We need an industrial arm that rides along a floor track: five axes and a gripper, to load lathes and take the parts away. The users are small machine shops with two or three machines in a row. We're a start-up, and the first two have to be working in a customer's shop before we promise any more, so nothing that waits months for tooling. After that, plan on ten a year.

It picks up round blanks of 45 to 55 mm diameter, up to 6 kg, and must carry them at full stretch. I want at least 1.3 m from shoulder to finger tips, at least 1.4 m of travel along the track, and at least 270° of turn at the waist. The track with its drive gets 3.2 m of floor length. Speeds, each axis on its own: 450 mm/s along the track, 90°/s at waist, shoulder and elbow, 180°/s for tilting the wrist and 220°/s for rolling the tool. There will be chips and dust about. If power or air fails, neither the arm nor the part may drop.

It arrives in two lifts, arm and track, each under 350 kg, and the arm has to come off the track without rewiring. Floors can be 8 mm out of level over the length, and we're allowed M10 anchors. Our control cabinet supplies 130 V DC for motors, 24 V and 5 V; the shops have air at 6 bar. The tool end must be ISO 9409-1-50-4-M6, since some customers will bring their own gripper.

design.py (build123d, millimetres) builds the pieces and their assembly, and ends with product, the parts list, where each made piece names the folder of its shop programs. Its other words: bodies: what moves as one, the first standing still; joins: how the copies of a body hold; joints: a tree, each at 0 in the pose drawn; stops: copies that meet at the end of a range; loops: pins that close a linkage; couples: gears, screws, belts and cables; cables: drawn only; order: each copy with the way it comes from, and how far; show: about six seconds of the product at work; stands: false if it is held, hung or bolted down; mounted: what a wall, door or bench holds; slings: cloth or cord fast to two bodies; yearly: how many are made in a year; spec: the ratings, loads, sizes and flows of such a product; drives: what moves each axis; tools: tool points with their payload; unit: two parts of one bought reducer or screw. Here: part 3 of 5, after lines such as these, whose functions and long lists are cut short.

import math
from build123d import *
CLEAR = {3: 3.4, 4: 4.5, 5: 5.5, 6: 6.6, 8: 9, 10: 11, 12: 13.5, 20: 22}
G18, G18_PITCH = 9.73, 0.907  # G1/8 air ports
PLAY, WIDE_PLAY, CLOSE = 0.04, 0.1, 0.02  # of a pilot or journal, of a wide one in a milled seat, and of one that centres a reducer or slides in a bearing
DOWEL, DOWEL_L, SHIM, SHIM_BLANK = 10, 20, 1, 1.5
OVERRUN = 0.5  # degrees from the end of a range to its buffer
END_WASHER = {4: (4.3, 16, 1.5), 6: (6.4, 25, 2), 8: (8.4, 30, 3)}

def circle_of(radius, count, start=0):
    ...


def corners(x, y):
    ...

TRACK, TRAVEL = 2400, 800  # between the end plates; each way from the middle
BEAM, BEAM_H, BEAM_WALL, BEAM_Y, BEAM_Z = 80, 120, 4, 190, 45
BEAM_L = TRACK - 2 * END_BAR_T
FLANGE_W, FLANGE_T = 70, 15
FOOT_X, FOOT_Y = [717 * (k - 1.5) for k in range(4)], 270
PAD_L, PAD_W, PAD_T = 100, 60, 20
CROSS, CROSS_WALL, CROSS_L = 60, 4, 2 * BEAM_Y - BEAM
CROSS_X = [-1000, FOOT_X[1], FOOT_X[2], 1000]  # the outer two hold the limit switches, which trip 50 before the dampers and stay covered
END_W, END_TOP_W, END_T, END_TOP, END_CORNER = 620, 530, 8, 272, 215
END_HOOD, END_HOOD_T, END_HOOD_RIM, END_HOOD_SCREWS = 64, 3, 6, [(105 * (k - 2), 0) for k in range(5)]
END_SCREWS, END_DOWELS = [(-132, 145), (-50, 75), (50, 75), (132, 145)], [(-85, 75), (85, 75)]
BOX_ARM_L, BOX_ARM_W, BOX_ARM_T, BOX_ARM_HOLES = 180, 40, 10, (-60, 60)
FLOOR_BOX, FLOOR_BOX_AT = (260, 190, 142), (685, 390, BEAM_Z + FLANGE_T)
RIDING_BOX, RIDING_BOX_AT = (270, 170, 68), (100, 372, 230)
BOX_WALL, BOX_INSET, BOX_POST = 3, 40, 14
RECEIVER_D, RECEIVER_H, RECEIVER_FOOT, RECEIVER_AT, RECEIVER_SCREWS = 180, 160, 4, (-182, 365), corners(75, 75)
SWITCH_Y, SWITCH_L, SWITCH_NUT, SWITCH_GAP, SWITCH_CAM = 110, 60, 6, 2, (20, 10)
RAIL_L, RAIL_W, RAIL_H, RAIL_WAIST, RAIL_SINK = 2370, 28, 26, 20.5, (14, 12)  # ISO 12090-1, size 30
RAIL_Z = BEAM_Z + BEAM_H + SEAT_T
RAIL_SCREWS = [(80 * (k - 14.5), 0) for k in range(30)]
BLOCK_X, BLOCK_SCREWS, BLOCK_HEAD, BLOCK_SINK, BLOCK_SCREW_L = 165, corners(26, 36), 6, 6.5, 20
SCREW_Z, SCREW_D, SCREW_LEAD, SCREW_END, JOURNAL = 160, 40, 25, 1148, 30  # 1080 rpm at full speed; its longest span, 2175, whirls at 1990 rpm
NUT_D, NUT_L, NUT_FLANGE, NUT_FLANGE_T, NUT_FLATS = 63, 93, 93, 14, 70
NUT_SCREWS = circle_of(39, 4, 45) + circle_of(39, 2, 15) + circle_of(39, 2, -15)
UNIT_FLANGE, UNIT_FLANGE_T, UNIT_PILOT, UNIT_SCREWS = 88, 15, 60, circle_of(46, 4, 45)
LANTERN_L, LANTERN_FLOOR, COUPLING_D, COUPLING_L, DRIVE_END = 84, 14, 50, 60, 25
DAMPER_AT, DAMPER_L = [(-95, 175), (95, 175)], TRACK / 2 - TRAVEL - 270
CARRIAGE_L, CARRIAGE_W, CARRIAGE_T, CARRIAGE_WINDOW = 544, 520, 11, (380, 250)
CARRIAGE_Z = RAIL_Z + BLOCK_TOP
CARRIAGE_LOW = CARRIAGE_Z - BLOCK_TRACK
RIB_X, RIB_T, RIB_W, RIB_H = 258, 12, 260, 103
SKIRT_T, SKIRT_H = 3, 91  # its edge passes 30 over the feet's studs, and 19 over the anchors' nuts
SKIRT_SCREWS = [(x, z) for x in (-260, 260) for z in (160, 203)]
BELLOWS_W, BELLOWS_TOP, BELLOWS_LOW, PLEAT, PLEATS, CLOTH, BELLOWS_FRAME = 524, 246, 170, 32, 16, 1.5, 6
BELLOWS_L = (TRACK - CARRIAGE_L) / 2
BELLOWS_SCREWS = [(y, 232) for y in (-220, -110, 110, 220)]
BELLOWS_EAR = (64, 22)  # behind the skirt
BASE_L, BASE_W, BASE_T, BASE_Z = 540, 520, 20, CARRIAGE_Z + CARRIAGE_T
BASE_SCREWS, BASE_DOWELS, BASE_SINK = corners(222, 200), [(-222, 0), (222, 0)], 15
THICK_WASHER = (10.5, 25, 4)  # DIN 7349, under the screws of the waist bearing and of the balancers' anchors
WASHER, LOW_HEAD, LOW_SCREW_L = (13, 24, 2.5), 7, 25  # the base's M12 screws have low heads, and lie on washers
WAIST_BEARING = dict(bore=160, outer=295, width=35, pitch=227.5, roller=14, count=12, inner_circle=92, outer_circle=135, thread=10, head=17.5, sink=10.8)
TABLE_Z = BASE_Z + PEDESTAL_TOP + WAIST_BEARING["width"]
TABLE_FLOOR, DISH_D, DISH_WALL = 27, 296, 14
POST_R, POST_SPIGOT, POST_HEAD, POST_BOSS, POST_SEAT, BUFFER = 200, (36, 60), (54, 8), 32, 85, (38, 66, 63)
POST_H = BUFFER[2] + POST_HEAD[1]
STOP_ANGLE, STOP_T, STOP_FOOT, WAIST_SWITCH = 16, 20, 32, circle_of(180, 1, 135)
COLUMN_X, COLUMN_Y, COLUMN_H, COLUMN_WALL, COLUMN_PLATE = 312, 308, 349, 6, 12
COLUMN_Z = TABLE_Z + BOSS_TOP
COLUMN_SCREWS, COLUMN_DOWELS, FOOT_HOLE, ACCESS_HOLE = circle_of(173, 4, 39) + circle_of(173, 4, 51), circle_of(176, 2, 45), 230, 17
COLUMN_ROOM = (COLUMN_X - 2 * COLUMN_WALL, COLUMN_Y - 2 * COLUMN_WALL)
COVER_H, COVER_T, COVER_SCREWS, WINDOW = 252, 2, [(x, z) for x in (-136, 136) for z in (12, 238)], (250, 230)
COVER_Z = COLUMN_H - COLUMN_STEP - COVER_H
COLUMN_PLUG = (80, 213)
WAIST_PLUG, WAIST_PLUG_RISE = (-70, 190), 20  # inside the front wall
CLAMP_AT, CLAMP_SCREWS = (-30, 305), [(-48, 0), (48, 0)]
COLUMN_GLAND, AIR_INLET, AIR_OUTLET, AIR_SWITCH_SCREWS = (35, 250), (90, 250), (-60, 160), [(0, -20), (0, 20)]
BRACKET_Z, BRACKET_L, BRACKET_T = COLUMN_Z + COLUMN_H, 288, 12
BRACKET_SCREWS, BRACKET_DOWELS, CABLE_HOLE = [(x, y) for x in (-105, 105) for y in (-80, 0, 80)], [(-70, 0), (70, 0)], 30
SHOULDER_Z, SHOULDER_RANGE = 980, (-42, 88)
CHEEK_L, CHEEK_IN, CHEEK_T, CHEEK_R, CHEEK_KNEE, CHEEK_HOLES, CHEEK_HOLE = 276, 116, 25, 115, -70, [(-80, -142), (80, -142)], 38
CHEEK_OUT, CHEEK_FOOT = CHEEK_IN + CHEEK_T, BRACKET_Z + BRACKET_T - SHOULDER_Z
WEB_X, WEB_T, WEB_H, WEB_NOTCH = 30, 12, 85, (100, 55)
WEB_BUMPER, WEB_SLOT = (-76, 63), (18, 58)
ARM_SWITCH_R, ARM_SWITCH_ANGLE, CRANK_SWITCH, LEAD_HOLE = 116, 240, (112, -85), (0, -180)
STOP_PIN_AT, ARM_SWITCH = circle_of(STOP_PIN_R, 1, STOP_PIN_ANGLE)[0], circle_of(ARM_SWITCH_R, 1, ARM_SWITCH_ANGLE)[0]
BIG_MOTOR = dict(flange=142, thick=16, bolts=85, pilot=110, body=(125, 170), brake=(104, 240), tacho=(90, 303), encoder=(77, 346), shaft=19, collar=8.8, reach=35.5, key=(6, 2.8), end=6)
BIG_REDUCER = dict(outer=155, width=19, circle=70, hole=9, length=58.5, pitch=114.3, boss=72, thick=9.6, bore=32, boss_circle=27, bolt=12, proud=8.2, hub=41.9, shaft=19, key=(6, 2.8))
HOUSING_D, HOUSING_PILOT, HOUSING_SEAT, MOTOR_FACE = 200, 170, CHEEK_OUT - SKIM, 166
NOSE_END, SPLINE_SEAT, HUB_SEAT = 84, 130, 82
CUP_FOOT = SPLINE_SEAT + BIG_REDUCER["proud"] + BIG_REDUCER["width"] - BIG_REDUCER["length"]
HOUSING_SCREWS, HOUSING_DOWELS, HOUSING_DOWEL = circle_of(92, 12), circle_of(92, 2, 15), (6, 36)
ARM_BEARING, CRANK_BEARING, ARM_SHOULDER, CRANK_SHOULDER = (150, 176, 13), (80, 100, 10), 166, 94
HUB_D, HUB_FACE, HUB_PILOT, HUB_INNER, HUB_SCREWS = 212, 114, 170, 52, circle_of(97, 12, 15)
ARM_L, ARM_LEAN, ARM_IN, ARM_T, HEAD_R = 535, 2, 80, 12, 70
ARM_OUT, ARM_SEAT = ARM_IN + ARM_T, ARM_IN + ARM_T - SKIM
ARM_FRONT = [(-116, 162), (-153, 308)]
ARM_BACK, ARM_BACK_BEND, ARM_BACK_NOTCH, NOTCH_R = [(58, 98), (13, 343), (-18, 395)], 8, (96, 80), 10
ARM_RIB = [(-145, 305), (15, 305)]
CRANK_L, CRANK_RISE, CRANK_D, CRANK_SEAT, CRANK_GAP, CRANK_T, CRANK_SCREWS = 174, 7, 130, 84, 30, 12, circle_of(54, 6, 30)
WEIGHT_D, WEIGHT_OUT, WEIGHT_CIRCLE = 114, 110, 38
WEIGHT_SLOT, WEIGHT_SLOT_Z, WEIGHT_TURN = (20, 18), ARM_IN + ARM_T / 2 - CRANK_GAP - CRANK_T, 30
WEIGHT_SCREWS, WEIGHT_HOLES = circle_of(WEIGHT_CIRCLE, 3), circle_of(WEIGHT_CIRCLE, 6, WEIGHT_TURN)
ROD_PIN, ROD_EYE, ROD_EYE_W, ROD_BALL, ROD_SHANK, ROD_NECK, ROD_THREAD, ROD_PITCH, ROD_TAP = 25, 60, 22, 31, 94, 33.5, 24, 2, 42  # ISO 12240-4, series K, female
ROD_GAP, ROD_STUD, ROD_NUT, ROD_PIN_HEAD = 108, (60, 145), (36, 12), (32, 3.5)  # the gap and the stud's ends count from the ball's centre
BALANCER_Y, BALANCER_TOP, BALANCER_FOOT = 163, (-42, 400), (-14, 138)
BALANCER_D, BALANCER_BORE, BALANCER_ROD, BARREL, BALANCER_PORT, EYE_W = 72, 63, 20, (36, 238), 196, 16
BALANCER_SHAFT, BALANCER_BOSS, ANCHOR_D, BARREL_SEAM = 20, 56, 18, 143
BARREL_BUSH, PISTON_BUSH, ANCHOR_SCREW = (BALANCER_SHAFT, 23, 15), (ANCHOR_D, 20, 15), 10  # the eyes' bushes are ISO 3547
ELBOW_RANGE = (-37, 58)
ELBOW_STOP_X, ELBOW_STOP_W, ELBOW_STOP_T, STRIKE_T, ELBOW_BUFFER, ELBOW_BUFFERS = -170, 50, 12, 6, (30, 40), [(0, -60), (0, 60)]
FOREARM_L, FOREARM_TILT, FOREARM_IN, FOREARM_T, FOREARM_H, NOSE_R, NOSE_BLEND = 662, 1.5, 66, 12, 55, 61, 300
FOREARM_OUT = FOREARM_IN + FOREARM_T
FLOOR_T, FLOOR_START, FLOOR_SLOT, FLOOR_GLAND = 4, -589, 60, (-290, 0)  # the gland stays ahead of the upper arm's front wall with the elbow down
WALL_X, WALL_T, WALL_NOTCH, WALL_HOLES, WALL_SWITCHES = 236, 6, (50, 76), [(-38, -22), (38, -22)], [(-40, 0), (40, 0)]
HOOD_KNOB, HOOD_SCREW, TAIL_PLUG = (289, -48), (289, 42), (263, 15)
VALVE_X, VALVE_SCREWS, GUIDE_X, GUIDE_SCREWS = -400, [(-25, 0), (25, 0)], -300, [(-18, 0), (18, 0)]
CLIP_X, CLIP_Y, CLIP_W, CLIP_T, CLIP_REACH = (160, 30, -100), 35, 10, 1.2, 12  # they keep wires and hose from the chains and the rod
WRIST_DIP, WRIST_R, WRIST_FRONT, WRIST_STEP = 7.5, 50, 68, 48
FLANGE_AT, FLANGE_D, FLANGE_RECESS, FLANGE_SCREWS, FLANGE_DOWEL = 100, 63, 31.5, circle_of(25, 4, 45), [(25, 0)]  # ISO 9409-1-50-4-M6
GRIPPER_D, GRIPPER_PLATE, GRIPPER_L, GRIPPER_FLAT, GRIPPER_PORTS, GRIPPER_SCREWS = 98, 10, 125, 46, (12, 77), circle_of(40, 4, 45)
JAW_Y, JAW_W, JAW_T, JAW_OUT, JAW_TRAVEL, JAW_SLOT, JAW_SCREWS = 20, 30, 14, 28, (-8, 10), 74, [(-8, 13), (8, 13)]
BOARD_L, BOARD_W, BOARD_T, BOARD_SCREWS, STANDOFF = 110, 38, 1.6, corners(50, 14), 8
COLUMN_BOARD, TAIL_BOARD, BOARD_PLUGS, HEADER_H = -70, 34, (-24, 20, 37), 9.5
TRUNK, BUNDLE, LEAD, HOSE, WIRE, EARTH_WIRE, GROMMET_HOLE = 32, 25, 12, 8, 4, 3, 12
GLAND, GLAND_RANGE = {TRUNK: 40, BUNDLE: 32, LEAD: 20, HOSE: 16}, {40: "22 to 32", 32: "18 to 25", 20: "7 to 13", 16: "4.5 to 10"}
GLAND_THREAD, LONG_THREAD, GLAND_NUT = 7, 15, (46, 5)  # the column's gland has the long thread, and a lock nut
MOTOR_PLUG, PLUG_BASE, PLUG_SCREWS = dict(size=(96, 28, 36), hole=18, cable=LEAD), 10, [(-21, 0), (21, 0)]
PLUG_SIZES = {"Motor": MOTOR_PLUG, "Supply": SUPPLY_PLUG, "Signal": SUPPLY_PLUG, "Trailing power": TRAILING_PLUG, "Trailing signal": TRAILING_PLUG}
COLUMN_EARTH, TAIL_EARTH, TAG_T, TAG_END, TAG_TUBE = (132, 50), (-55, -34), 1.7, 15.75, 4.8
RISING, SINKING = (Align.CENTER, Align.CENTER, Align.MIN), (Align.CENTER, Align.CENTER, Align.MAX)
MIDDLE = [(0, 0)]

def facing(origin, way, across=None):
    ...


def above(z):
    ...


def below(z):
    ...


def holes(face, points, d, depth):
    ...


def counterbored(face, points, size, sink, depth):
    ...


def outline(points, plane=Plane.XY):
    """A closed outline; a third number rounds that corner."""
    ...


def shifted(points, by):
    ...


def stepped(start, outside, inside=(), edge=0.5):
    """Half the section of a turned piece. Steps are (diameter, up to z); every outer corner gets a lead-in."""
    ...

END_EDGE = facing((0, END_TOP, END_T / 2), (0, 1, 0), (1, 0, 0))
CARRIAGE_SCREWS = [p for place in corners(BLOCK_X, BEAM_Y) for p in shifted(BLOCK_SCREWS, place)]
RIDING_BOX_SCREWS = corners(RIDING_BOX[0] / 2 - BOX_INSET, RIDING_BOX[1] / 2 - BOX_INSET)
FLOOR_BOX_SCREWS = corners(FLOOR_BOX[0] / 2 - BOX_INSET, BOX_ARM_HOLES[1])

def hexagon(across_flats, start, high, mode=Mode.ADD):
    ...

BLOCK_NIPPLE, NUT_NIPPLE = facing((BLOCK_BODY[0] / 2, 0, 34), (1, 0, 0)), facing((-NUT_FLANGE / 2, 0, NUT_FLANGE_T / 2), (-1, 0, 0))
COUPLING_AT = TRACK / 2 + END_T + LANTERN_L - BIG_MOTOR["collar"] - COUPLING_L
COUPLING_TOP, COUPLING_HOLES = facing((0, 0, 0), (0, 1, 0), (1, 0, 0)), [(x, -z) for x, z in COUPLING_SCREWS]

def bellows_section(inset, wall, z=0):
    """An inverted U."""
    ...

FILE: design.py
EAR_FACES = [facing((side * (CARRIAGE_W / 2 - SKIRT_T), 0, -CARRIAGE_L / 2), (side, 0, 0), (0, 1, 0)) for side in (-1, 1)]
EAR_HOLES = [[(z, side * x) for x, z in SKIRT_SCREWS if x > 0] for side in (-1, 1)]


def make_bellows_carriage_frame():
    with BuildPart() as frame:
        extrude(bellows_section(0, PLEAT + 2 * CLOTH), BELLOWS_FRAME, dir=(0, 0, 1))
        with Locations(*[(side * (CARRIAGE_W / 2 - SKIRT_T - BELLOWS_FRAME / 2), CARRIAGE_LOW - 2 - BELLOWS_EAR[0] / 2, 0) for side in (-1, 1)]):
            Box(BELLOWS_FRAME, *BELLOWS_EAR, align=SINKING)
        for face, points in zip(EAR_FACES, EAR_HOLES):
            holes(face, points, 5, BELLOWS_FRAME)
    return frame.part


# ---------------------------------------------------------------- bought: electrics and air


def gland(cable, thread=GLAND_THREAD):
    d = GLAND[cable]
    with BuildPart() as fitting:
        revolve(stepped(-thread, [(d, 0), (d + 1, 0.85 * d)], edge=1))
        hexagon(d + 4, 0, 6)
        hexagon(d + 3, 8, 0.35 * d)
        holes(above(d), MIDDLE, cable + 0.5, 2 * d)
    return fitting.part


def box_wall(size, way):
    """The middle of a terminal box's wall; y points up."""
    return facing((way[0] * size[0] / 2, way[1] * size[1] / 2, size[2] / 2), (*way, 0), (-way[1], way[0], 0))


def lid_screws(size):
    return corners((size[0] - BOX_POST) / 2, (size[1] - BOX_POST) / 2)


TEE_RISE = 18  # the air passes over the terminals

# Glands of the boxes: wall, place on it, and cable; then the faces of their sockets
RIDING_PORTS = [((1, 0), (-50, 0), BUNDLE), ((1, 0), (0, 0), BUNDLE), ((1, 0), (50, 0), TRUNK), ((-1, 0), (0, TEE_RISE), HOSE)]
FLOOR_PORTS = [((-1, 0), (63, -45), LEAD), ((0, 1), (-100, -50), HOSE)]
RIDING_PLUG_X, POWER_ROW, SIGNAL_ROW = 68, -42, 8
RIDING_PLUGS = {name: box_wall(RIDING_BOX, (0, 1)) * Pos(x, 0) for name, x in (("Trailing power", RIDING_PLUG_X), ("Trailing signal", -RIDING_PLUG_X))}
FLOOR_PLUGS = {name: box_wall(FLOOR_BOX, way) * Pos(-17, row) for name, way, row in (
    ("Supply", (0, 1), POWER_ROW), ("Signal", (0, 1), SIGNAL_ROW), ("Trailing power", (-1, 0), POWER_ROW), ("Trailing signal", (-1, 0), SIGNAL_ROW), ("Motor", (1, 0), POWER_ROW))}


def terminal_box(size, ports, plugs, feet):
    high = size[2] - BOX_WALL
    with BuildPart() as box:
        with BuildSketch():
            RectangleRounded(size[0], size[1], 4)
        extrude(amount=high)
        with BuildSketch(Plane.XY.offset(BOX_WALL)):
            Rectangle(size[0] - 2 * BOX_WALL, size[1] - 2 * BOX_WALL)
            with Locations(*lid_screws(size)):
                Rectangle(BOX_POST, BOX_POST, mode=Mode.SUBTRACT)
        extrude(amount=high, mode=Mode.SUBTRACT)
        holes(above(high), lid_screws(size), 4, 14)
        holes(above(BOX_WALL), feet, CLEAR[6], BOX_WALL)
        for way, place, cable in ports:
            holes(box_wall(size, way), [place], GLAND[cable], BOX_WALL)
        for name, face in plugs.items():
            holes(face, PLUG_SCREWS, CLEAR[4], BOX_WALL)
            holes(face, MIDDLE, PLUG_SIZES[name]["hole"], BOX_WALL)
    return box.part


def make_riding_box():
    return terminal_box(RIDING_BOX, RIDING_PORTS, RIDING_PLUGS, RIDING_BOX_SCREWS)


def make_floor_box():
    return terminal_box(FLOOR_BOX, FLOOR_PORTS, FLOOR_PLUGS, FLOOR_BOX_SCREWS)


def box_lid(size):
    with BuildPart() as lid:
        with BuildSketch():
            RectangleRounded(size[0], size[1], 4)
        extrude(amount=BOX_WALL)
        holes(above(BOX_WALL), lid_screws(size), CLEAR[4], BOX_WALL)
    return lid.part


def make_terminal_strip():
    """Earths, and the 24 V of the switches; all other cores of the arm's bundles end in the two sockets."""
    with BuildPart() as strip:
        Box(35, 120, 7, align=RISING)
        with Locations((0, 0, 7)), GridLocations(0, 10, 1, 12):
            Box(42, 9, 34, align=RISING)
    return strip.part


TERMINAL, TERMINAL_ROW = (68, 5.2, 48), 16


def make_terminal_rail():
    """One row of double-deck terminals, with 93 of room on each side: 32 ways, for the 23 cores of the track's motor and switches. The rest run from socket to socket."""
    length, pitch, high = TERMINAL
    with BuildPart() as rail:
        Box(35, (TERMINAL_ROW + 2) * pitch, 7, align=RISING)
        with Locations((0, 0, 7)), GridLocations(0, pitch, 1, TERMINAL_ROW):
            Box(length, pitch - 0.4, high, align=RISING)
    return rail.part


def plug_outlet(p):
    length, _, high = p["size"]
    return above(high + 8) if p.get("straight") else facing((length / 2 + 8, 0, (high + PLUG_BASE) / 2), (1, 0, 0))


def panel_socket(p, high=PLUG_BASE):
    with BuildPart() as socket:
        with BuildSketch():
            RectangleRounded(*p["size"][:2], 4)
        extrude(amount=high)
        holes(below(0), PLUG_SCREWS, 4, PLUG_BASE - 1)
        holes(below(0), MIDDLE, p["hole"], 6)
    return socket.part


WAIST_ENTRY = facing((-MOTOR_PLUG["size"][0] / 2, 0, WAIST_PLUG_RISE - 4), (-1, 0, 0))


def make_waist_socket():
    """A surface housing, which takes its cores at one end."""
    with BuildPart() as socket:
        add(panel_socket(MOTOR_PLUG, WAIST_PLUG_RISE + PLUG_BASE))
        holes(WAIST_ENTRY, MIDDLE, LEAD + 0.5, 14)
    return socket.part


def cable_plug(p):
    length, width, high = p["size"]
    with BuildPart() as plug:
        with BuildSketch(Plane.XY.offset(PLUG_BASE)):
            RectangleRounded(length - 2, width - 2, 4)
        extrude(amount=high - PLUG_BASE)
        fillet(plug.edges().group_by(Axis.Z)[-1], 3)
        with Locations(plug_outlet(p)):
            Cylinder(p["cable"] / 2 + 2, 10, align=SINKING)
        holes(plug_outlet(p), MIDDLE, p["cable"] + 0.5, 20)
    return plug.part


TAG_MOUTH = facing((TAG_END, 0, TAG_TUBE / 2), (1, 0, 0))


def make_earth_tag():
    with BuildPart() as tag:
        with BuildSketch():
            SlotCenterPoint((2, 0), (4, 0), 8.5)
        extrude(amount=TAG_T)
        holes(above(TAG_T), MIDDLE, 5.3, TAG_T)
        with Locations(TAG_MOUTH):
            Cylinder(TAG_TUBE / 2, 9, align=SINKING)
        holes(TAG_MOUTH, MIDDLE, 3.1, 7)
    return tag.part


CLAMP_H = BUNDLE - 1


def make_cable_clamp():
    """A saddle that squeezes two bundles against the column."""
    y, high, foot = BUNDLE, CLAMP_H, CLAMP_SCREWS[1][0] + 10
    with BuildPart() as clamp:
        extrude(outline([(-foot, 0), (-y, 0, 4), (-y, high, 12), (y, high, 12), (y, 0, 4), (foot, 0), (foot, 2), (y + 2, 2, 2), (y + 2, high + 2, 14), (-y - 2, high + 2, 14), (-y - 2, 2, 2), (-foot, 2)], Plane.XZ), 12, both=True)
        holes(above(2), CLAMP_SCREWS, CLEAR[6], 2)
    return clamp.part


CLIP_R = HOSE / 2 + CLIP_T
CLIP_EYE = facing((0, 0, CLIP_R), (0, 1, 0))

def make_cable_clip():
    """Drawn closed; the cable runs along y, and the screw lies toward +x."""
    with BuildPart() as clip:
        with BuildSketch():
            Rectangle(CLIP_REACH, CLIP_W, align=(Align.MIN, Align.CENTER))
            with Locations((CLIP_REACH, 0)):
                Circle(CLIP_W / 2)
        extrude(amount=2 * CLIP_T)
        with Locations(CLIP_EYE):
            Cylinder(CLIP_R, CLIP_W)
            Cylinder(HOSE / 2, CLIP_W, mode=Mode.SUBTRACT)
        holes(above(2 * CLIP_T), [(CLIP_REACH, 0)], CLEAR[4], 2 * CLIP_T)
    return clip.part


def grommet(wall):
    with BuildPart() as ring:
        revolve(stepped(-wall - 2, [(GROMMET_HOLE + 1.2, -wall), (GROMMET_HOLE, 0), (GROMMET_HOLE + 4, 2)], [(HOSE, 2)]))
    return ring.part


FITTING_H, CHECK_VALVE_H = 18.5, 34


def air_fitting(high):
    with BuildPart() as fitting:
        revolve(stepped(-6, [(G18, 0), (13.8, high - 3), (11, high)], [(5, high - 14.5), (HOSE, high)]))
        hexagon(14, 0, 4)
        holes(above(4), MIDDLE, 5, 4)
    return fitting.part


TEE_ARM = 20


def make_air_tee():
    with BuildPart() as tee:
        for way in ((1, 0, 0), (-1, 0, 0), (0, 0, -1)):
            with Locations(facing((0, 0, 0), way)):
                Cylinder(7, TEE_ARM, align=RISING)
        for way in ((1, 0, 0), (-1, 0, 0), (0, 0, -1)):
            holes(facing(Vector(way) * TEE_ARM, way), MIDDLE, HOSE, TEE_ARM - 5)
    return tee.part


AIR_SWITCH_LEAD, AIR_SWITCH_INLET = facing((0, 64, -20), (0, 1, 0)), facing((20, 0, -20), (1, 0, 0))


def make_pressure_switch():
    """The balancers' air passes through its block, which hangs behind a wall at z = 0; the inlet faces +x."""
    with BuildPart() as block:
        Box(40, 56, 40, align=SINKING)
        with Locations(AIR_SWITCH_LEAD):
            Cylinder(15, 36, align=SINKING)
        holes(above(0), MIDDLE, G18, 8)
        holes(above(0), AIR_SWITCH_SCREWS, 4, 12)
        holes(AIR_SWITCH_INLET, MIDDLE, HOSE, 14)
    return block.part


RECEIVER_TOP, RECEIVER_PORTS = above(RECEIVER_H + 6), [(30, 0), (-30, 0)]
RECEIVER_OUTLET = facing((0, RECEIVER_D / 2 + 6, 50), (0, 1, 0))
RECEIVER_DRAIN, DRAIN_REACH = facing((-45, RECEIVER_D / 2 + 6, 11), (0, 1, 0), (-1, 0, 0)), 60  # its bore reaches under the tank's floor


def make_air_receiver():
    """Takes what the balancers push out as the arm leans: over three times their own volume."""
    r, wall, knuckle = RECEIVER_D / 2, 3, 30
    with BuildPart() as tank:
        with BuildSketch():
            RectangleRounded(RECEIVER_D, RECEIVER_D, 10)
        extrude(amount=RECEIVER_FOOT)
        revolve(outline([(0, 0), (r, 0, knuckle), (r, RECEIVER_H, knuckle), (0, RECEIVER_H)], Plane.XZ))
        with Locations(*[RECEIVER_TOP * Pos(*p) for p in RECEIVER_PORTS], RECEIVER_OUTLET):
            Cylinder(11, 8, align=SINKING)
        with Locations(RECEIVER_DRAIN):
            Cylinder(10, DRAIN_REACH, align=SINKING)
        revolve(outline([(0, RECEIVER_FOOT + wall), (r - wall, RECEIVER_FOOT + wall, knuckle - wall), (r - wall, RECEIVER_H - wall, knuckle - wall), (0, RECEIVER_H - wall)], Plane.XZ), mode=Mode.SUBTRACT)
        holes(RECEIVER_TOP, RECEIVER_PORTS, G18, 12)
        holes(RECEIVER_OUTLET, MIDDLE, G18, 12)
        holes(RECEIVER_DRAIN, MIDDLE, G18, DRAIN_REACH)
        holes(above(RECEIVER_FOOT), RECEIVER_SCREWS, CLEAR[6], RECEIVER_FOOT)
    return tank.part


EXHAUST_BLOCK, EXHAUST_PLUG, SILENCER, AIR_WAY = 40, (16, 30), (12, 22), 6
EXHAUST_STEM = facing((0, EXHAUST_BLOCK / 2, EXHAUST_BLOCK / 2), (0, 1, 0), (1, 0, 0))
EXHAUST_MOUTH = facing((EXHAUST_BLOCK / 2 + SILENCER[1], 0, EXHAUST_BLOCK / 2), (1, 0, 0))


def make_exhaust_valve():
    """Stands on the receiver and carries the regulator."""
    with BuildPart() as valve:
        Box(EXHAUST_BLOCK, EXHAUST_BLOCK, EXHAUST_BLOCK, align=RISING)
        revolve(stepped(-6, [(G18, 1)]))
        with Locations(EXHAUST_MOUTH):
            Cylinder(SILENCER[0] / 2, SILENCER[1], align=SINKING)
        holes(above(EXHAUST_BLOCK), MIDDLE, G18, 8)
        holes(above(EXHAUST_BLOCK), MIDDLE, AIR_WAY, 2 * EXHAUST_BLOCK)
        holes(EXHAUST_MOUTH, MIDDLE, AIR_WAY, SILENCER[1] + EXHAUST_BLOCK / 2 - AIR_WAY)
        holes(EXHAUST_STEM, MIDDLE, EXHAUST_PLUG[0] + PLAY, EXHAUST_PLUG[1] + 0.1)
    return valve.part


def make_exhaust_knob():
    """A quarter turn of its T-ported plug shuts off the regulator and lets receiver and balancers down through the silencer; a padlock through the knob keeps it so."""
    middle = EXHAUST_BLOCK / 2
    with BuildPart() as knob:
        revolve(stepped(-EXHAUST_PLUG[1], [(EXHAUST_PLUG[0], 0.2), (32, 8)]))
        with Locations((0, 0, 8)):
            Box(8, 28, 14, align=RISING)
        holes(facing((4, 0, 15), (1, 0, 0)), MIDDLE, 7, 8)
        holes(facing((0, middle, -middle), (0, 1, 0)), MIDDLE, AIR_WAY, EXHAUST_BLOCK)
        holes(facing((-middle, 0, -middle), (-1, 0, 0)), MIDDLE, AIR_WAY - 1, middle)
    return knob.part


DRAIN_L, DRAIN_THREAD, DRAIN_BALL, DRAIN_NECK, DRAIN_STEM = 32, 7, 8.4, 15.5, facing((0, 0, 12.5), (0, 1, 0), (0, 0, 1))


def make_drain_valve():
    with BuildPart() as valve:
        revolve(stepped(-DRAIN_THREAD, [(G18, 0), (16, DRAIN_L - 1)]))
        hexagon(17, 0, 5)
        hexagon(17, DRAIN_L, -9.5)
        with Locations(DRAIN_STEM):
            Cylinder(5, DRAIN_NECK, align=RISING)
            Sphere(DRAIN_BALL / 2 + 0.15, mode=Mode.SUBTRACT)
            Cylinder(2.6, DRAIN_NECK, align=RISING, mode=Mode.SUBTRACT)
        holes(above(DRAIN_L), MIDDLE, AIR_WAY, DRAIN_L + DRAIN_THREAD)
        holes(above(DRAIN_L), MIDDLE, G18, 7.5)
    return valve.part


def make_drain_handle():
    """With its stem and ball; across the pipe, as here, it is shut."""
    with BuildPart() as handle:
        Sphere(DRAIN_BALL / 2)
        revolve(stepped(0, [(5, DRAIN_NECK + 0.3), (10, 25)], edge=0))
        with BuildSketch(Plane.XY.offset(25)):
            SlotOverall(22, 5.5, rotation=90)
        extrude(amount=-9)
        holes(facing((0, DRAIN_BALL, 0), (0, 1, 0)), MIDDLE, AIR_WAY, 2 * DRAIN_BALL)
    return handle.part


REGULATOR_INLET = facing((20, 0, 20), (1, 0, 0))


def make_regulator():
    """Stands on its outlet, the knob up and the gauge toward +y."""
    with BuildPart() as regulator:
        Box(40, 40, 40, align=RISING)
        revolve(stepped(-6, [(G18, 1), (30, 76)]))
        with Locations(facing((0, 20, 22), (0, 1, 0))):
            Cylinder(20, 22, align=RISING)
        holes(REGULATOR_INLET, MIDDLE, HOSE, 14)
    return regulator.part


def make_safety_valve():
    with BuildPart() as valve:
        revolve(stepped(-6, [(G18, 0), (13, 34), (6, 40)]))
        hexagon(14, 0, 8)
    return valve.part


VALVE_PORTS = [facing((-35, -8, 20), (-1, 0, 0)), facing((-35, 8, 20), (-1, 0, 0)), facing((35, 8, 18), (1, 0, 0))]


def make_valve():
    with BuildPart() as valve:
        Box(70, 32, 32, align=RISING)
        with Locations((-18, 0, 32), (18, 0, 32)):
            Box(30, 22, 22, align=RISING)  # the coils
        holes(below(0), VALVE_SCREWS, 4, 9)
        for port in VALVE_PORTS[:2]:
            holes(port, MIDDLE, HOSE, 6)
        holes(VALVE_PORTS[2], MIDDLE, G18, 8)
    return valve.part


BALANCER_L = math.dist(BALANCER_FOOT, tuple(Vector(*BALANCER_TOP).rotate(Axis.Z, ARM_LEAN))[:2])
BALANCER_CAP, BALANCER_COLLAR, BALANCER_STROKE = 9, (28, 8), 172
BALANCER_INLET = facing((0, BALANCER_D / 2 + 5, BALANCER_PORT), (0, 1, 0))
DUCT, DUCT_ARC, BREATHER, BREATHER_AT = 2, 20, 6, [(20, 0)]


def balancer_eye(at, bore):
    across = facing((0, 0, at), (1, 0, 0))
    with Locations(across):
        Cylinder(16, EYE_W)
        Cylinder(bore / 2, 2 * EYE_W, mode=Mode.SUBTRACT)


def make_balancer_barrel():
    """Hangs from its eye at the origin; z points down the rod. A duct in the wall leads the air from the port to the lower cap, under the piston; the upper cap breathes."""
    start, end = BARREL
    floor, inner, mouth = end - BALANCER_CAP, (BALANCER_D + BALANCER_BORE) / 4 - DUCT / 2, BALANCER_BORE / 2 - 4 * DUCT
    duct = [(inner, BALANCER_PORT - 6), (inner + DUCT, BALANCER_PORT - 6), (inner + DUCT, floor + DUCT), (mouth, floor + DUCT), (mouth, floor), (inner, floor)]
    with BuildPart() as barrel:
        revolve(stepped(start, [(BALANCER_D, end), (BALANCER_COLLAR[0], end + BALANCER_COLLAR[1])], edge=1.5))
        revolve(stepped(BARREL_SEAM, [(BALANCER_D + 2, BARREL_SEAM + 1)], [(BALANCER_D - 1, BARREL_SEAM + 1)], 0), mode=Mode.SUBTRACT)
        Box(EYE_W, 32, start, align=RISING)
        with Locations(BALANCER_INLET):
            Cylinder(10, 9, align=SINKING)
        balancer_eye(0, BARREL_BUSH[1])
        revolve(stepped(start + BALANCER_CAP, [(BALANCER_BORE, end - BALANCER_CAP), (BALANCER_ROD + PLAY, end + BALANCER_COLLAR[1])], edge=0), mode=Mode.SUBTRACT)
        holes(BALANCER_INLET, MIDDLE, G18, 7)
        revolve(outline(duct, Plane.YZ.rotated((0, 0, -DUCT_ARC / 2))), revolution_arc=DUCT_ARC, mode=Mode.SUBTRACT)
        holes(below(start), BREATHER_AT, BREATHER, BALANCER_CAP)  # its sintered filter is left out
    return barrel.part


def make_balancer_piston():
    start = BARREL[0] + BALANCER_CAP + 1
    with BuildPart() as piston:
        revolve(stepped(start, [(BALANCER_BORE - PLAY, BARREL[1] - BALANCER_CAP - BALANCER_STROKE), (BALANCER_ROD, BALANCER_L - 22), (EYE_W - 2, BALANCER_L - 10)]))
        balancer_eye(BALANCER_L, PISTON_BUSH[1])
    return piston.part


GRIPPER_TOP = facing((GRIPPER_FLAT, 0, 0), (1, 0, 0), (0, 0, 1))
GRIPPER_SOCKET = facing((-GRIPPER_FLAT, 0, 40), (-1, 0, 0))
GRIPPER_SINK = GRIPPER_L - 20


def make_gripper():
    with BuildPart() as body:
        revolve(stepped(0, [(GRIPPER_D, GRIPPER_L)], edge=2))
        Box(2 * GRIPPER_FLAT, GRIPPER_D, 2 * GRIPPER_L, mode=Mode.INTERSECT)
        with Locations((0, 0, GRIPPER_L)):
            Box(JAW_W + 0.1, JAW_SLOT, 8, align=SINKING, mode=Mode.SUBTRACT)
        with Locations((0, 0, GRIPPER_L - 8)):
            Box(JAW_W + 10.1, JAW_SLOT, 12, align=SINKING, mode=Mode.SUBTRACT)
        counterbored(above(GRIPPER_L), GRIPPER_SCREWS, 6, GRIPPER_SINK, GRIPPER_L)
        holes(GRIPPER_TOP, [(z, 0) for z in GRIPPER_PORTS], G18, 8)
        holes(GRIPPER_SOCKET, MIDDLE, LEAD + 0.5, 12)  # for the lead of its two switches
    return body.part


JAW_FACE = facing((0, JAW_Y + JAW_T / 2, GRIPPER_L + 3), (0, 1, 0), (-1, 0, 0))


def make_gripper_jaw():
    """Its rack runs beside the other jaw's in the body's slot."""
    outer, inner = JAW_Y + JAW_T / 2, -JAW_SLOT / 2 - JAW_TRAVEL[0]
    with BuildPart() as jaw:
        with Locations((0, JAW_Y, GRIPPER_L + 0.1)):
            Box(JAW_W, JAW_T, JAW_OUT, align=RISING)
        rack = [(0.6, -19.95), (JAW_W / 2 + 5, -19.95), (JAW_W / 2 + 5, -8.05), (JAW_W / 2, -8.05), (JAW_W / 2, 0.1), (0.6, 0.1)]
        extrude(outline(shifted(rack, (0, GRIPPER_L)), Plane.XZ.offset(-outer)), outer - inner, dir=(0, -1, 0))
        holes(JAW_FACE, JAW_SCREWS, 5, JAW_T)
    return jaw.part


# ---------------------------------------------------------------- where everything sits, and the order it goes together in

PLACES, BODIES, JOINS = {}, {"frame": []}, []
UP, DOWN, REAR, FRONT = (0, 0, 1), (0, 0, -1), (1, 0, 0), (-1, 0, 0)
NEAR, FAR = -1, 1
SIDES, SIDE_NAME = (NEAR, FAR), {NEAR: "near", FAR: "far"}


def copies(piece, body, *places):
    """Enters copies of a piece on a body, and gives their names."""
    known = PLACES.setdefault(piece, [])
    names = [f"{piece}-{len(known) + k + 1}" for k in range(len(places))]
    known += places
    BODIES.setdefault(body, []).extend(names)
    return names


def placed(piece, shape):
    return [place * shape for place in PLACES[piece]]


def spread(face, points):
    return [face * Pos(x, y, 0) for x, y in points]


def axis(frame, sign=1):
    return [round(sign * v, 6) for v in frame.z_axis.direction]


def point(frame, *at):
    return [round(v, 3) for v in (frame * Pos(*at) if at else frame).position]


def lateral(frame, side, out=0):
    """z points out to that side of the arm, x stays."""
    return frame * Rot(-90 * side, 0, 0) * Pos(0, 0, out)


def pair(frame, inner, thickness):
    """Both side plates of a link, the same way up."""
    return lateral(frame, NEAR, inner), lateral(frame, NEAR, -inner - thickness)


def put(names, way=None, travel=0):
    return {"put": names, "from": axis(way) if isinstance(way, Location) else list(way), "travel": travel} if way else {"put": names}


def along(step, *moves):
    """The same step, by a way of several straight moves from its place outward."""
    return {"put": step["put"], "path": [list(move) for move in moves]}


def aside(name, steps, way, travel):
    """Steps that build a group on the bench, and the one that puts it in."""
    return [{"group": name, "steps": steps}, put(["@" + name], way, travel)]


def join(kind, names, others):
    JOINS.extend([a, b, kind] for a in names for b in others)


def match(kind, names, others):
    JOINS.extend([a, b, kind] for a, b in zip(names, others))


def screws(d, length, body, face, points, kind="Cap"):
    return put(copies(f"{kind} screw M{d}x{length}", body, *spread(face, points)), face, length + d)


def dowels(body, face, points, into):
    names = copies("Dowel 10", body, *spread(face * Pos(0, 0, -DOWEL_L / 2), points))
    join("press", names, into)
    return put(names, face, DOWEL_L)


def bumpers(body, face, points):
    return put(copies("Bumper", body, *spread(face, points)), face, 30)


def buffered(name, buffer, body, face, into, length):
    """The buffer is pushed on from the pin's foot, and then the pin is pressed in."""
    post, bush = copies(name, body, face), copies(buffer, body, face)
    join("press", post, bush + into)
    return aside(name.lower(), [put(post), put(bush, axis(face, -1), length)], face, length)


def end_washer(d, length, body, face):
    return [put(copies(f"Large washer M{d}", body, face), face, 20), screws(d, length, body, face * above(END_WASHER[d][2]), MIDDLE, "Button")]


def bearing(name, frame, outer_body, inner_body):
    return copies(f"{name} outer ring", outer_body, frame), copies(f"{name} inner ring", inner_body, frame)


def switch(body, face, reach, names=("Proximity switch", "Switch nut")):
    """It senses that far behind the face, on which its nut lies."""
    return [put(copies(names[0], body, face * Pos(0, 0, -reach)), face, SWITCH_L + 10), put(copies(names[1], body, face), face, SWITCH_L)]


def glands(body, face, cable):
    return put(copies(f"Gland M{GLAND[cable]}", body, face), face, 30)


def plug(body, face, wall, name="Motor"):
    """The socket is screwed on from behind its wall."""
    both = copies(f"{name} socket", body, face) + copies(f"{name} plug", body, face)
    return [put(both, face, 50), screws(4, {2: 10, 3: 10, 12: 20}[wall], body, face * below(-wall), PLUG_SCREWS)]


def earth(body, face):
    """A screw of its own, on a spot that is masked from the paint."""
    return [put(copies("Earth tag", body, face), face, 20), put(copies("Spring washer", body, face * above(TAG_T)), face, 20), screws(5, 8, body, face * above(TAG_T + 0.5), MIDDLE, "Button")]


def brake_board(body, face):
    return [put(copies("Standoff", body, *spread(face, BOARD_SCREWS)), face, 20), put(copies("Brake board", body, face * above(STANDOFF)), face, 20), screws(3, 6, body, face * above(STANDOFF + BOARD_T), BOARD_SCREWS)]


def motor(size, face, body, rotor):
    return [*copies(f"{size} motor case", body, face), *copies(f"{size} motor armature", rotor, face), *copies(f"{size} motor brake", body, face), *copies(f"{size} motor encoder", body, face)]


def motor_screws(m, body, face):
    return screws(8, 30, body, face * above(m["thick"]), circle_of(m["bolts"], 4, 45))


def geared_motor(name, size, m, face, spline_seat, body):
    """The wave generator is keyed to the motor's shaft, and held by an end screw."""
    rotor, end = f"{name} rotor", spline_seat * below(0)
    steps = [put(motor(size, face, body, rotor)), put(copies(f"{size} wave generator", rotor, spline_seat), end, 60), *end_washer(m["end"], 2 * m["end"] + 4, rotor, end)]
    return aside(f"{name} motor", steps, face, 120) + [motor_screws(m, body, face)]


def main_drive(name, frame, body, output_frame, output_body, link, cup_screw=45):
    """Reducer and motor of waist, shoulder or elbow, on that link; z runs out to the motor."""
    r, ring_seat = BIG_REDUCER, SPLINE_SEAT + BIG_REDUCER["width"]
    housing, seal = copies("Reducer housing", body, frame), copies("Shaft seal", body, frame * above(NOSE_END))
    pins = copies("Housing dowel", body, *spread(frame * above(MOTOR_FACE - HOUSING_DOWEL[1]), HOUSING_DOWELS))
    join("press", seal, housing)
    join("press", pins, [link])
    shims = [] if name == "waist" else [put(copies("Arm shim", body, frame * above(HUB_FACE)), axis(frame, -1), 40)]
    return [
        *aside(f"{name} housing", [put(housing), put(seal, axis(frame, -1), 30), *shims], frame, 150),
        screws(6, 35, body, frame * above(MOTOR_FACE - 6.5), HOUSING_SCREWS),
        put(pins, frame, 40),
        put(copies("Output hub", output_body, output_frame), frame, 120),
        put(copies("Large circular spline", body, frame * above(SPLINE_SEAT)) + copies("Large flexspline", output_body, output_frame * above(SPLINE_SEAT)), frame, 120),
        screws(r["bolt"], cup_screw, output_body, output_frame * above(CUP_FOOT + r["thick"]), circle_of(r["boss_circle"], 8)),
        put(copies("Motor ring", body, frame * above(ring_seat)), frame, 50),
        screws(8, 40, body, frame * above(MOTOR_FACE - 8.7), circle_of(r["circle"], 12)),
        *geared_motor(name, "Large", BIG_MOTOR, frame * above(MOTOR_FACE), frame * above(SPLINE_SEAT), body),
    ]


def track_end(side, x):
    """z points along the track toward that end, y up."""
    return facing((side * x, 0, 0), (side, 0, 0), (0, side, 0))


def box_on(name, size, at, ports, plugs, feet, body):
    frame = Pos(*at)
    steps = [put(copies(name, body, frame) + copies(f"{name} terminals", body, frame * above(BOX_WALL)), UP, 200), screws(6, 12, body, frame * above(BOX_WALL), feet)]
    steps += [glands(body, frame * box_wall(size, way) * Pos(*place), cable) for way, place, cable in ports]
    steps += [step for kind, face in plugs.items() for step in plug(body, frame * face, BOX_WALL, kind)]
    steps += [put(copies("Air tee", body, RIDING_TEE), UP, 50)] if body == "carriage" else []
    return steps + [put(copies(f"{name} lid", body, frame * above(size[2] - BOX_WALL)), UP, 30), screws(4, 12, body, frame * above(size[2]), lid_screws(size), "Button")]


RIDING_TEE = Pos(*RIDING_BOX_AT) * Pos(-RIDING_PLUG_X, 0, RIDING_BOX[2] / 2 + TEE_RISE) * Rot(90, 0, 0)  # hangs in its hoses
RECEIVER = Pos(*RECEIVER_AT, BASE_Z)
EXHAUST, SAFETY_VALVE = spread(RECEIVER * RECEIVER_TOP, RECEIVER_PORTS)
REGULATOR, DRAIN = EXHAUST * above(EXHAUST_BLOCK), RECEIVER * RECEIVER_DRAIN
TRACK_MOTOR = track_end(1, TRACK / 2 + END_T + LANTERN_L) * Pos(0, SCREW_Z)
TRACK_SWITCHES = [below(BEAM_Z + CROSS + SWITCH_NUT) * Pos(x, -SWITCH_Y) for x in (CROSS_X[0], CROSS_X[1], CROSS_X[3])]


def build_track():
    beams = copies("Beam", "frame", *[Pos(0, side * BEAM_Y, BEAM_Z + BEAM_H / 2) for side in SIDES])
    tubes = copies("Cross tube", "frame", *[Pos(x, 0, BEAM_Z + CROSS / 2) * Rot(0, 0, 90) for x in CROSS_X])
    seats = copies("Rail seat", "frame", *[Rot(0, 0, turn) * Pos(0, -BEAM_Y, BEAM_Z + BEAM_H) for turn in (0, 180)])
    flanges = copies("Foot flange", "frame", *[Rot(0, 0, turn) * Pos(0, BEAM_Y + (BEAM + FLANGE_W) / 2, BEAM_Z) for turn in (180, 0)])
    feet = [(x, side * FOOT_Y) for side in SIDES for x in FOOT_X]
    pads = copies("Foot pad", "frame", *spread(above(BEAM_Z + FLANGE_T), feet))
    bars = copies("End bar", "frame", *[track_end(side, BEAM_L / 2) for side in SIDES])
    arms = copies("Box arm", "frame", *[Pos(FLOOR_BOX_AT[0] + x, FLOOR_BOX_AT[1], FLOOR_BOX_AT[2] - BOX_ARM_T) * Rot(0, 0, 90) for x, _ in FLOOR_BOX_SCREWS[:2]])
    join("weld", tubes + bars, beams)  # MAG fillets
    match("weld", seats + flanges, beams * 2)
    join("weld", pads[:4], flanges[:1])
    join("weld", pads[4:] + arms, flanges[1:])
    steps = [put(beams), put(tubes, UP, 160), put(seats, UP, 30), put(flanges, UP, 160), put(pads, UP, 140), put(arms, (0, 1, 0), 30), put(bars[:1], FRONT, 30), put(bars[1:], REAR, 30),
             put(copies("Levelling foot", "frame", *spread(above(0), feet)), DOWN, 120), put(copies("Foot nut", "frame", *spread(above(BEAM_Z + FLANGE_T + PAD_T), feet)), UP, 120),
             put(copies("Proximity switch", "frame", *TRACK_SWITCHES), UP, 140), put(copies("Switch nut", "frame", *TRACK_SWITCHES), UP, 90)]
    for side in SIDES:
        rail = Pos(0, side * BEAM_Y, RAIL_Z)
        steps += [put(copies("Guide rail", "frame", rail), UP, 100), screws(8, 25, "frame", rail * above(RAIL_H - RAIL_SINK[1]), RAIL_SCREWS)]
        for turn in (180, 0):  # the blocks run on over the rail's ends
            block = rail * Rot(0, 0, turn) * Pos(BLOCK_X, 0)
            nipple = block * BLOCK_NIPPLE
            steps += [put(copies("Guide block", "carriage", block), nipple, TRACK / 2), put(copies("Grease nipple", "carriage", nipple), nipple, 20)]
    plate = copies("Carriage plate", "carriage", above(CARRIAGE_Z))
    ribs = copies("Carriage rib", "carriage", *[track_end(side, RIB_X) * Pos(0, SCREW_Z) for side in SIDES])
    skirts = copies("Carriage skirt", "carriage", *pair(Location(), CARRIAGE_W / 2 - SKIRT_T, SKIRT_T))
    cam = copies("Switch cam", "carriage", Pos(0, SWITCH_Y, CARRIAGE_LOW - RIB_H))
    join("weld", ribs + skirts, plate)
    join("weld", cam, ribs)
    steps += aside("carriage", [put(plate), put(ribs, DOWN, 30), put(skirts, DOWN, 30), put(cam, DOWN, 30)], UP, 200)
    steps += [put(copies("Block screw", "carriage", *spread(above(BASE_Z - BLOCK_SINK), CARRIAGE_SCREWS)), UP, 40)]
    nut_seat = track_end(1, RIB_X + RIB_T) * Pos(0, SCREW_Z)
    screw = copies("Ball screw", "track rotor", track_end(1, 0) * Pos(0, SCREW_Z))
    steps += [put(screw + copies("Ball nut", "carriage", nut_seat), REAR, TRACK + 100), screws(8, 25, "carriage", nut_seat * above(NUT_FLANGE_T), NUT_SCREWS),
              put(copies("Grease nipple", "carriage", nut_seat * NUT_NIPPLE), nut_seat * NUT_NIPPLE, 20)]
    for side, name, unit, bar in zip(SIDES, ("Left", "Right"), (("Floating support", "Floating inner ring"), ("Screw support", "Support inner ring")), bars):
        end, start = track_end(side, TRACK / 2), track_end(side, CARRIAGE_L / 2)
        support, ring = copies(unit[0], "frame", end * Pos(0, SCREW_Z)), copies(unit[1], "track rotor", end * Pos(0, SCREW_Z))
        join("press", ring, screw)  # the unit's lock nut draws the rings against the screw's shoulder
        folds = copies(f"{name} bellows", "carriage", start) + copies("Bellows end frame", "frame", end) + copies("Bellows carriage frame", "carriage", start)
        join("glue", folds[:1], folds[1:])
        steps += [put(support + ring, end, 150), put(folds, end, BELLOWS_L + 150)]
        steps += [screws(5, 8, "carriage", start * face * above(SKIRT_T), points, "Button") for face, points in zip(EAR_FACES, EAR_HOLES)]
        outside = end * above(END_T)
        steps += [put(copies("End plate", "frame", end), end, 150), screws(10, 20, "frame", outside, END_SCREWS), dowels("frame", outside * above(-DOWEL_L / 2), END_DOWELS, [bar]), screws(5, 14, "frame", outside, BELLOWS_SCREWS),
                  put(copies("Damper", "frame", *spread(end, DAMPER_AT)), end, DAMPER_L + 30), put(copies("Damper nut", "frame", *spread(outside, DAMPER_AT)), end, 40),
                  put(copies("End hood", "frame", end * END_EDGE), UP, 20), screws(4, 10, "frame", end * END_EDGE * above(END_HOOD_T), END_HOOD_SCREWS, "Button")]
        if side == NEAR:
            steps += [screws(8, 20, "frame", outside * Pos(0, SCREW_Z), UNIT_SCREWS)]
    lantern = outside * Pos(0, SCREW_Z)
    coupling, parts = copies("Coupling", "track rotor", track_end(1, COUPLING_AT) * Pos(0, SCREW_Z)), motor("Large", TRACK_MOTOR, "frame", "track rotor")
    join("clamp", coupling, screw + parts[1:2])
    clamps = aside("coupling", [put(coupling), screws(5, 16, "track rotor", PLACES["Coupling"][0] * COUPLING_TOP * above(6), COUPLING_HOLES)], REAR, 100)
    return steps + [put(copies("Motor lantern", "frame", lantern), REAR, 100), screws(8, 35, "frame", lantern * above(LANTERN_FLOOR), UNIT_SCREWS), *clamps, put(parts, REAR, 60), motor_screws(BIG_MOTOR, "frame", TRACK_MOTOR),
                    *box_on("Floor box", FLOOR_BOX, FLOOR_BOX_AT, FLOOR_PORTS, FLOOR_PLUGS, FLOOR_BOX_SCREWS, "frame"), *box_on("Riding box", RIDING_BOX, RIDING_BOX_AT, RIDING_PORTS, RIDING_PLUGS, RIDING_BOX_SCREWS, "carriage"),
                    *build_receiver(), dowels("carriage", above(BASE_Z), BASE_DOWELS, plate)]


def build_receiver():
    outlet = RECEIVER * RECEIVER_OUTLET
    return [put(copies("Air receiver", "carriage", RECEIVER), UP, 50), screws(6, 12, "carriage", RECEIVER * above(RECEIVER_FOOT), RECEIVER_SCREWS),
            put(copies("Exhaust valve", "carriage", EXHAUST) + copies("Exhaust knob", "exhaust knob", EXHAUST * EXHAUST_STEM), UP, 30),
            put(copies("Drain valve", "carriage", DRAIN) + copies("Drain handle", "drain handle", DRAIN * DRAIN_STEM), DRAIN, 30),
            put(copies("Regulator", "carriage", REGULATOR), UP, 30), put(copies("Safety valve", "carriage", SAFETY_VALVE), UP, 30), put(copies("Air fitting", "carriage", outlet), outlet, 30)]


WAIST = above(TABLE_Z + TABLE_FLOOR - HOUSING_SEAT)
COLUMN = above(COLUMN_Z)
COLUMN_BACK = COLUMN * track_end(1, COLUMN_X / 2)
COLUMN_CEILING = facing((COLUMN_BOARD, 0, BRACKET_Z - COLUMN_PLATE), DOWN, (0, 1, 0))
COLUMN_PLUGS = [lateral(COLUMN * Pos(COLUMN_PLUG[0], 0, COVER_Z + COLUMN_PLUG[1]), side, COLUMN_Y / 2 + COVER_T) for side in SIDES]
TRUNK_GLAND, AIR_GLAND = COLUMN_BACK * Pos(*COLUMN_GLAND), COLUMN_BACK * Pos(*AIR_INLET)
AIR_SWITCH = COLUMN_BACK * Pos(*AIR_OUTLET, -COLUMN_WALL)
WAIST_SOCKET = COLUMN_BACK * Pos(*WAIST_PLUG, COLUMN_WALL - COLUMN_X) * Rot(0, 0, -90)
COLUMN_TAG = COLUMN * Pos(*COLUMN_EARTH, COLUMN_PLATE) * Rot(0, 0, -90)
SHOULDER = above(SHOULDER_Z)
ARM = SHOULDER * Rot(0, -ARM_LEAN, 0)
FOREARM = Pos((ARM * above(ARM_L)).position) * Rot(0, -FOREARM_TILT, 0)
CRANK = SHOULDER * Rot(0, -FOREARM_TILT - CRANK_RISE, 0)
ROD = Pos((CRANK * Pos(CRANK_L, 0, 0)).position) * Rot(0, -ARM_LEAN, 0)
WRIST = FOREARM * Pos(-FOREARM_L, 0, 0) * Rot(0, -WRIST_DIP, 0)
TOOL = WRIST * Rot(0, -90, 0)
GRIPPER = TOOL * above(FLANGE_AT + GRIPPER_PLATE)
WAIST_SWITCH_FACE = COLUMN * Pos(*WAIST_SWITCH[0], COLUMN_PLATE)
WAIST_SWITCH_REACH = COLUMN_Z + COLUMN_PLATE - BASE_Z - POST_SEAT - POST_H - SWITCH_GAP
ARM_SWITCH_FACE, CRANK_SWITCH_FACE, LEAD_FACE, STOP_PIN_FACE = [lateral(SHOULDER * Pos(x, 0, z), FAR, CHEEK_OUT) for x, z in (ARM_SWITCH, CRANK_SWITCH, LEAD_HOLE, STOP_PIN_AT)]
ARM_SWITCH_REACH, CRANK_SWITCH_REACH = CHEEK_OUT - ARM_OUT - SWITCH_GAP, CHEEK_OUT - WEIGHT_OUT - SWITCH_GAP


def build_waist():
    b, base = WAIST_BEARING, above(BASE_Z)
    casting, table, underside = copies("Base", "carriage", base), copies("Turntable", "turret", above(TABLE_Z)), below(TABLE_Z)
    outer, inner = bearing("Waist bearing", underside, "turret", "carriage")
    top = [put(table), put(outer + inner, DOWN, 80), screws(10, 40, "turret", underside * above(b["width"] - b["sink"]), circle_of(b["outer_circle"], b["count"]))]
    sunk, bolts = base * below(BASE_SINK), circle_of(b["inner_circle"], b["count"])
    whole = [put(casting), *buffered("Stop post", "Stop buffer", "carriage", base * Pos(-POST_R, 0, POST_SEAT), casting, 130), *aside("turntable", top, UP, 200),
             put(copies("Thick washer", "carriage", *spread(sunk, bolts)), DOWN, 30), screws(10, 45, "carriage", sunk * above(THICK_WASHER[2]), bolts)]
    heads = base * above(BASE_T - LOW_HEAD)
    return [*aside("base", whole, UP, 100), put(copies("Washer M12", "carriage", *spread(heads * above(-WASHER[2]), BASE_SCREWS)), UP, 20), put(copies("Base screw", "carriage", *spread(heads, BASE_SCREWS)), UP, 40),
            *main_drive("waist", WAIST, "turret", WAIST, "carriage", table[0], 55), dowels("turret", COLUMN, COLUMN_DOWELS, table)]

def build_column():
    foot, top = copies("Column foot", "turret", COLUMN), copies("Column top", "turret", above(BRACKET_Z - COLUMN_PLATE))
    front, back = copies("Column front", "turret", COLUMN_BACK * above(-COLUMN_X)), copies("Column back", "turret", COLUMN_BACK * above(-COLUMN_WALL))
    sides = copies("Column side", "turret", *pair(COLUMN, COLUMN_ROOM[1] / 2, COLUMN_WALL))
    join("weld", front + back + sides, foot + top)
    join("weld", sides, front + back)
    air = [put(copies("Pressure switch", "turret", AIR_SWITCH)), put(copies("Air fitting", "turret", AIR_SWITCH), REAR, 30)]
    connector = put(copies("Waist socket", "turret", WAIST_SOCKET) + copies("Waist plug", "turret", WAIST_SOCKET * above(WAIST_PLUG_RISE)))
    column = [put(foot), put(front, FRONT, 30), put(back, REAR, 30), put(top, UP, 30), put(sides[:1], (0, -1, 0), 30), put(sides[1:], (0, 1, 0), 30),
              {"group": "pressure switch", "steps": air}, along(put(["@pressure switch"]), (-60, 0, 0), (0, -200, 0)),
              screws(4, 16, "turret", AIR_SWITCH * above(COLUMN_WALL), AIR_SWITCH_SCREWS, "Button"), *[put(step["put"], DOWN, COLUMN_H) for step in brake_board("turret", COLUMN_CEILING)],
              put(copies("Column gland", "turret", TRUNK_GLAND), REAR, 30), along(put(copies("Gland nut", "turret", TRUNK_GLAND * below(-COLUMN_WALL))), (-70, 0, 0), (0, 160, 0)), glands("turret", AIR_GLAND, HOSE),
              along(connector, (60, 0, 0), (0, -200, 0)), screws(4, 12, "turret", WAIST_SOCKET * below(-COLUMN_WALL), PLUG_SCREWS, "Button"),
              put(copies("Cable clamp", "turret", COLUMN_BACK * Pos(*CLAMP_AT)), REAR, 50), screws(6, 8, "turret", COLUMN_BACK * Pos(*CLAMP_AT, 2), CLAMP_SCREWS, "Button")]
    tag, *from_above = *earth("turret", COLUMN_TAG), screws(10, 30, "turret", COLUMN * above(COLUMN_PLATE), COLUMN_SCREWS)
    steps = [*aside("column", column, UP, 400), along(tag, (0, 0, 150), (-30, 0, 0), (0, 150, 0)), *[put(step["put"], UP, COLUMN_H + 30) for step in from_above]]
    steps += [along(step, (0, 0, 160), (30, 0, 0), (0, 100, 0)) for step in switch("turret", WAIST_SWITCH_FACE, WAIST_SWITCH_REACH)]
    low = COLUMN * above(COVER_Z)
    for side, frame, socket in zip(SIDES, pair(low, COLUMN_Y / 2, COVER_T), COLUMN_PLUGS):
        steps += aside(f"column cover {SIDE_NAME[side]}", [put(copies("Column cover", "turret", frame)), *plug("turret", socket, COVER_T)], socket, 40)
        steps += [screws(5, 8, "turret", lateral(low, side, COLUMN_Y / 2 + COVER_T), [(x, -side * z) for x, z in COVER_SCREWS], "Button")]
    base = copies("Bracket base", "turret", above(BRACKET_Z))
    cheeks = copies("Near cheek", "turret", lateral(SHOULDER, NEAR, CHEEK_IN)) + copies("Far cheek", "turret", lateral(SHOULDER, FAR, CHEEK_IN))
    front_web, rear_web = [above(BRACKET_Z + BRACKET_T) * track_end(1, x) for x in (-WEB_X - WEB_T, WEB_X)]
    webs = copies("Bracket web", "turret", front_web, rear_web)
    join("weld", cheeks + webs, base)
    join("weld", webs, cheeks)
    bracket = [put(base), put(webs, UP, 30), put(cheeks, UP, 120), bumpers("turret", rear_web * above(WEB_T), [WEB_BUMPER]),
               *switch("turret", CRANK_SWITCH_FACE, CRANK_SWITCH_REACH), *switch("turret", ARM_SWITCH_FACE, ARM_SWITCH_REACH)]
    return steps + [dowels("turret", above(BRACKET_Z), BRACKET_DOWELS, top), *aside("bracket", bracket, UP, 50), screws(10, 25, "turret", above(BRACKET_Z + BRACKET_T), BRACKET_SCREWS, "Countersunk"),
                    *buffered("Stop pin", "Pin buffer", "turret", STOP_PIN_FACE * below(-CHEEK_T), cheeks[1:], 70)]


def across_arm(start, end, flip=1):
    """A plate that spans the upper arm, with x from one point of its side toward another."""
    way = Vector(end[0] - start[0], 0, end[1] - start[1])
    return ARM * facing((start[0], 0, start[1]), (-flip * way.Z, 0, flip * way.X), way)


def build_crank():
    shaft, crank_pin = copies("Crank shaft", "crank", lateral(CRANK, FAR)), copies("Crank pin", "crank", lateral(ROD, FAR))
    link = copies("Link rod", "rod", ROD * above(ROD_GAP) * Rot(0, -90, 0))
    rod_steps, balls = [put(link)], []
    for frame, body, way in ((ROD, "crank", -1), (ROD * above(ARM_L) * Rot(0, 180, 0), "forearm", 1)):
        balls += copies("Rod end ball", body, lateral(frame, FAR))
        parts = copies("Rod stud", "rod", frame * above(ROD_STUD[0])), copies("Rod nut", "rod", frame * above(ROD_SHANK)), copies("Rod end", "rod", lateral(frame, FAR)) + balls[-1:]
        rod_steps += [put(names, axis(ROD, way), 60) for names in parts]
    join("press", balls[:1], crank_pin)
    steps = [put(shaft)]
    for side in SIDES:
        frame, out = lateral(CRANK, side, CRANK_GAP), (0, side, 0)
        web, weight_seat = copies("Crank web", "crank", frame), frame * Pos(CRANK_L, 0, 0)
        join("press", crank_pin, web)
        spacer = put(copies("Crank spacer", "crank", lateral(ROD, side, ROD_BALL / 2)), (0, 1, 0), 120)
        if side == FAR:
            steps += [*aside("rod", rod_steps, out, 120), spacer]
        steps += aside(f"crank web {SIDE_NAME[side]}", [put(web), put(copies("Counterweight", "crank", weight_seat * above(CRANK_T) * Rot(0, 0, side * WEIGHT_TURN)), out, 30),
                                                        screws(8, 25, "crank", weight_seat * below(0), WEIGHT_SCREWS, "Countersunk")], out, 100)
        steps += [screws(8, 25, "crank", frame * above(CRANK_T), CRANK_SCREWS)]
        if side == NEAR:
            steps += [put(crank_pin, (0, 1, 0), 150), spacer]
    return steps


ELBOW_STOP = FOREARM * Rot(0, ELBOW_RANGE[0] - OVERRUN, 0) * Pos(ELBOW_STOP_X, 0, -FOREARM_H - ELBOW_BUFFER[1])


def build_upper_arm():
    sides = copies("Arm side", "upper arm", lateral(ARM, NEAR, ARM_IN)) + copies("Far arm side", "upper arm", lateral(ARM, FAR, ARM_IN))
    walls = copies("Arm front", "upper arm", across_arm(*ARM_FRONT, -1)) + copies("Arm back", "upper arm", across_arm(*ARM_BACK[:2])) + copies("Arm rib", "upper arm", across_arm(*ARM_RIB, -1))
    stop = copies("Elbow stop", "upper arm", ELBOW_STOP * above(-ELBOW_STOP_T))
    join("weld", walls + stop, sides)  # TIG
    steps = [put(sides[:1]), put(walls[2:] + stop, (0, 1, 0), 30), put(sides[1:], (0, 1, 0), 30), put(walls[:1], FRONT, 150), put(walls[1:2], REAR, 150),
             put(copies("Elbow buffer", "upper arm", *spread(ELBOW_STOP, ELBOW_BUFFERS)), ELBOW_STOP, 200),
             {"group": "crank", "steps": build_crank()}, {"put": ["@crank"], "path": [[0, -10, 0], [300, -10, -60]]}]
    for side, name in zip(SIDES, ("Drive hub", "Idler hub")):
        frame = lateral(ARM, side)
        hub = copies(name, "upper arm", frame)
        crank_outer, crank_inner = bearing("Crank bearing", frame * above(HUB_INNER), "upper arm", "crank")
        arm_outer, arm_inner = bearing("Arm bearing", frame * above(HUB_FACE - ARM_BEARING[2]), "upper arm", "turret")
        join("press", crank_outer + arm_outer, hub)
        steps += [put(copies("Crank shim", "crank", frame * above(HUB_INNER - SHIM)), frame, 80)]
        steps += aside(name.lower(), [put(hub), put(crank_outer + crank_inner, axis(frame, -1), 30), put(arm_outer + arm_inner, frame, 30)], frame, 100)
        steps += [screws(6, 25, "upper arm", frame * above(HUB_FACE - 8.5), HUB_SCREWS)]
    return [*aside("upper arm", steps, UP, 400), *main_drive("shoulder", lateral(SHOULDER, NEAR), "turret", lateral(ARM, NEAR), "upper arm", "Near cheek-1"),
            *main_drive("elbow", lateral(SHOULDER, FAR), "turret", lateral(CRANK, FAR), "crank", "Far cheek-1")]


FLOOR = FOREARM * above(-FOREARM_H)
VALVE = FLOOR * Pos(VALVE_X, 0, FLOOR_T)
TAIL_WALL = FOREARM * track_end(1, WALL_X)
TAIL_PLUGS = [lateral(FOREARM * Pos(TAIL_PLUG[0], 0, TAIL_PLUG[1]), side, FOREARM_OUT) * Rot(0, 0, 90 * side) for side in SIDES]
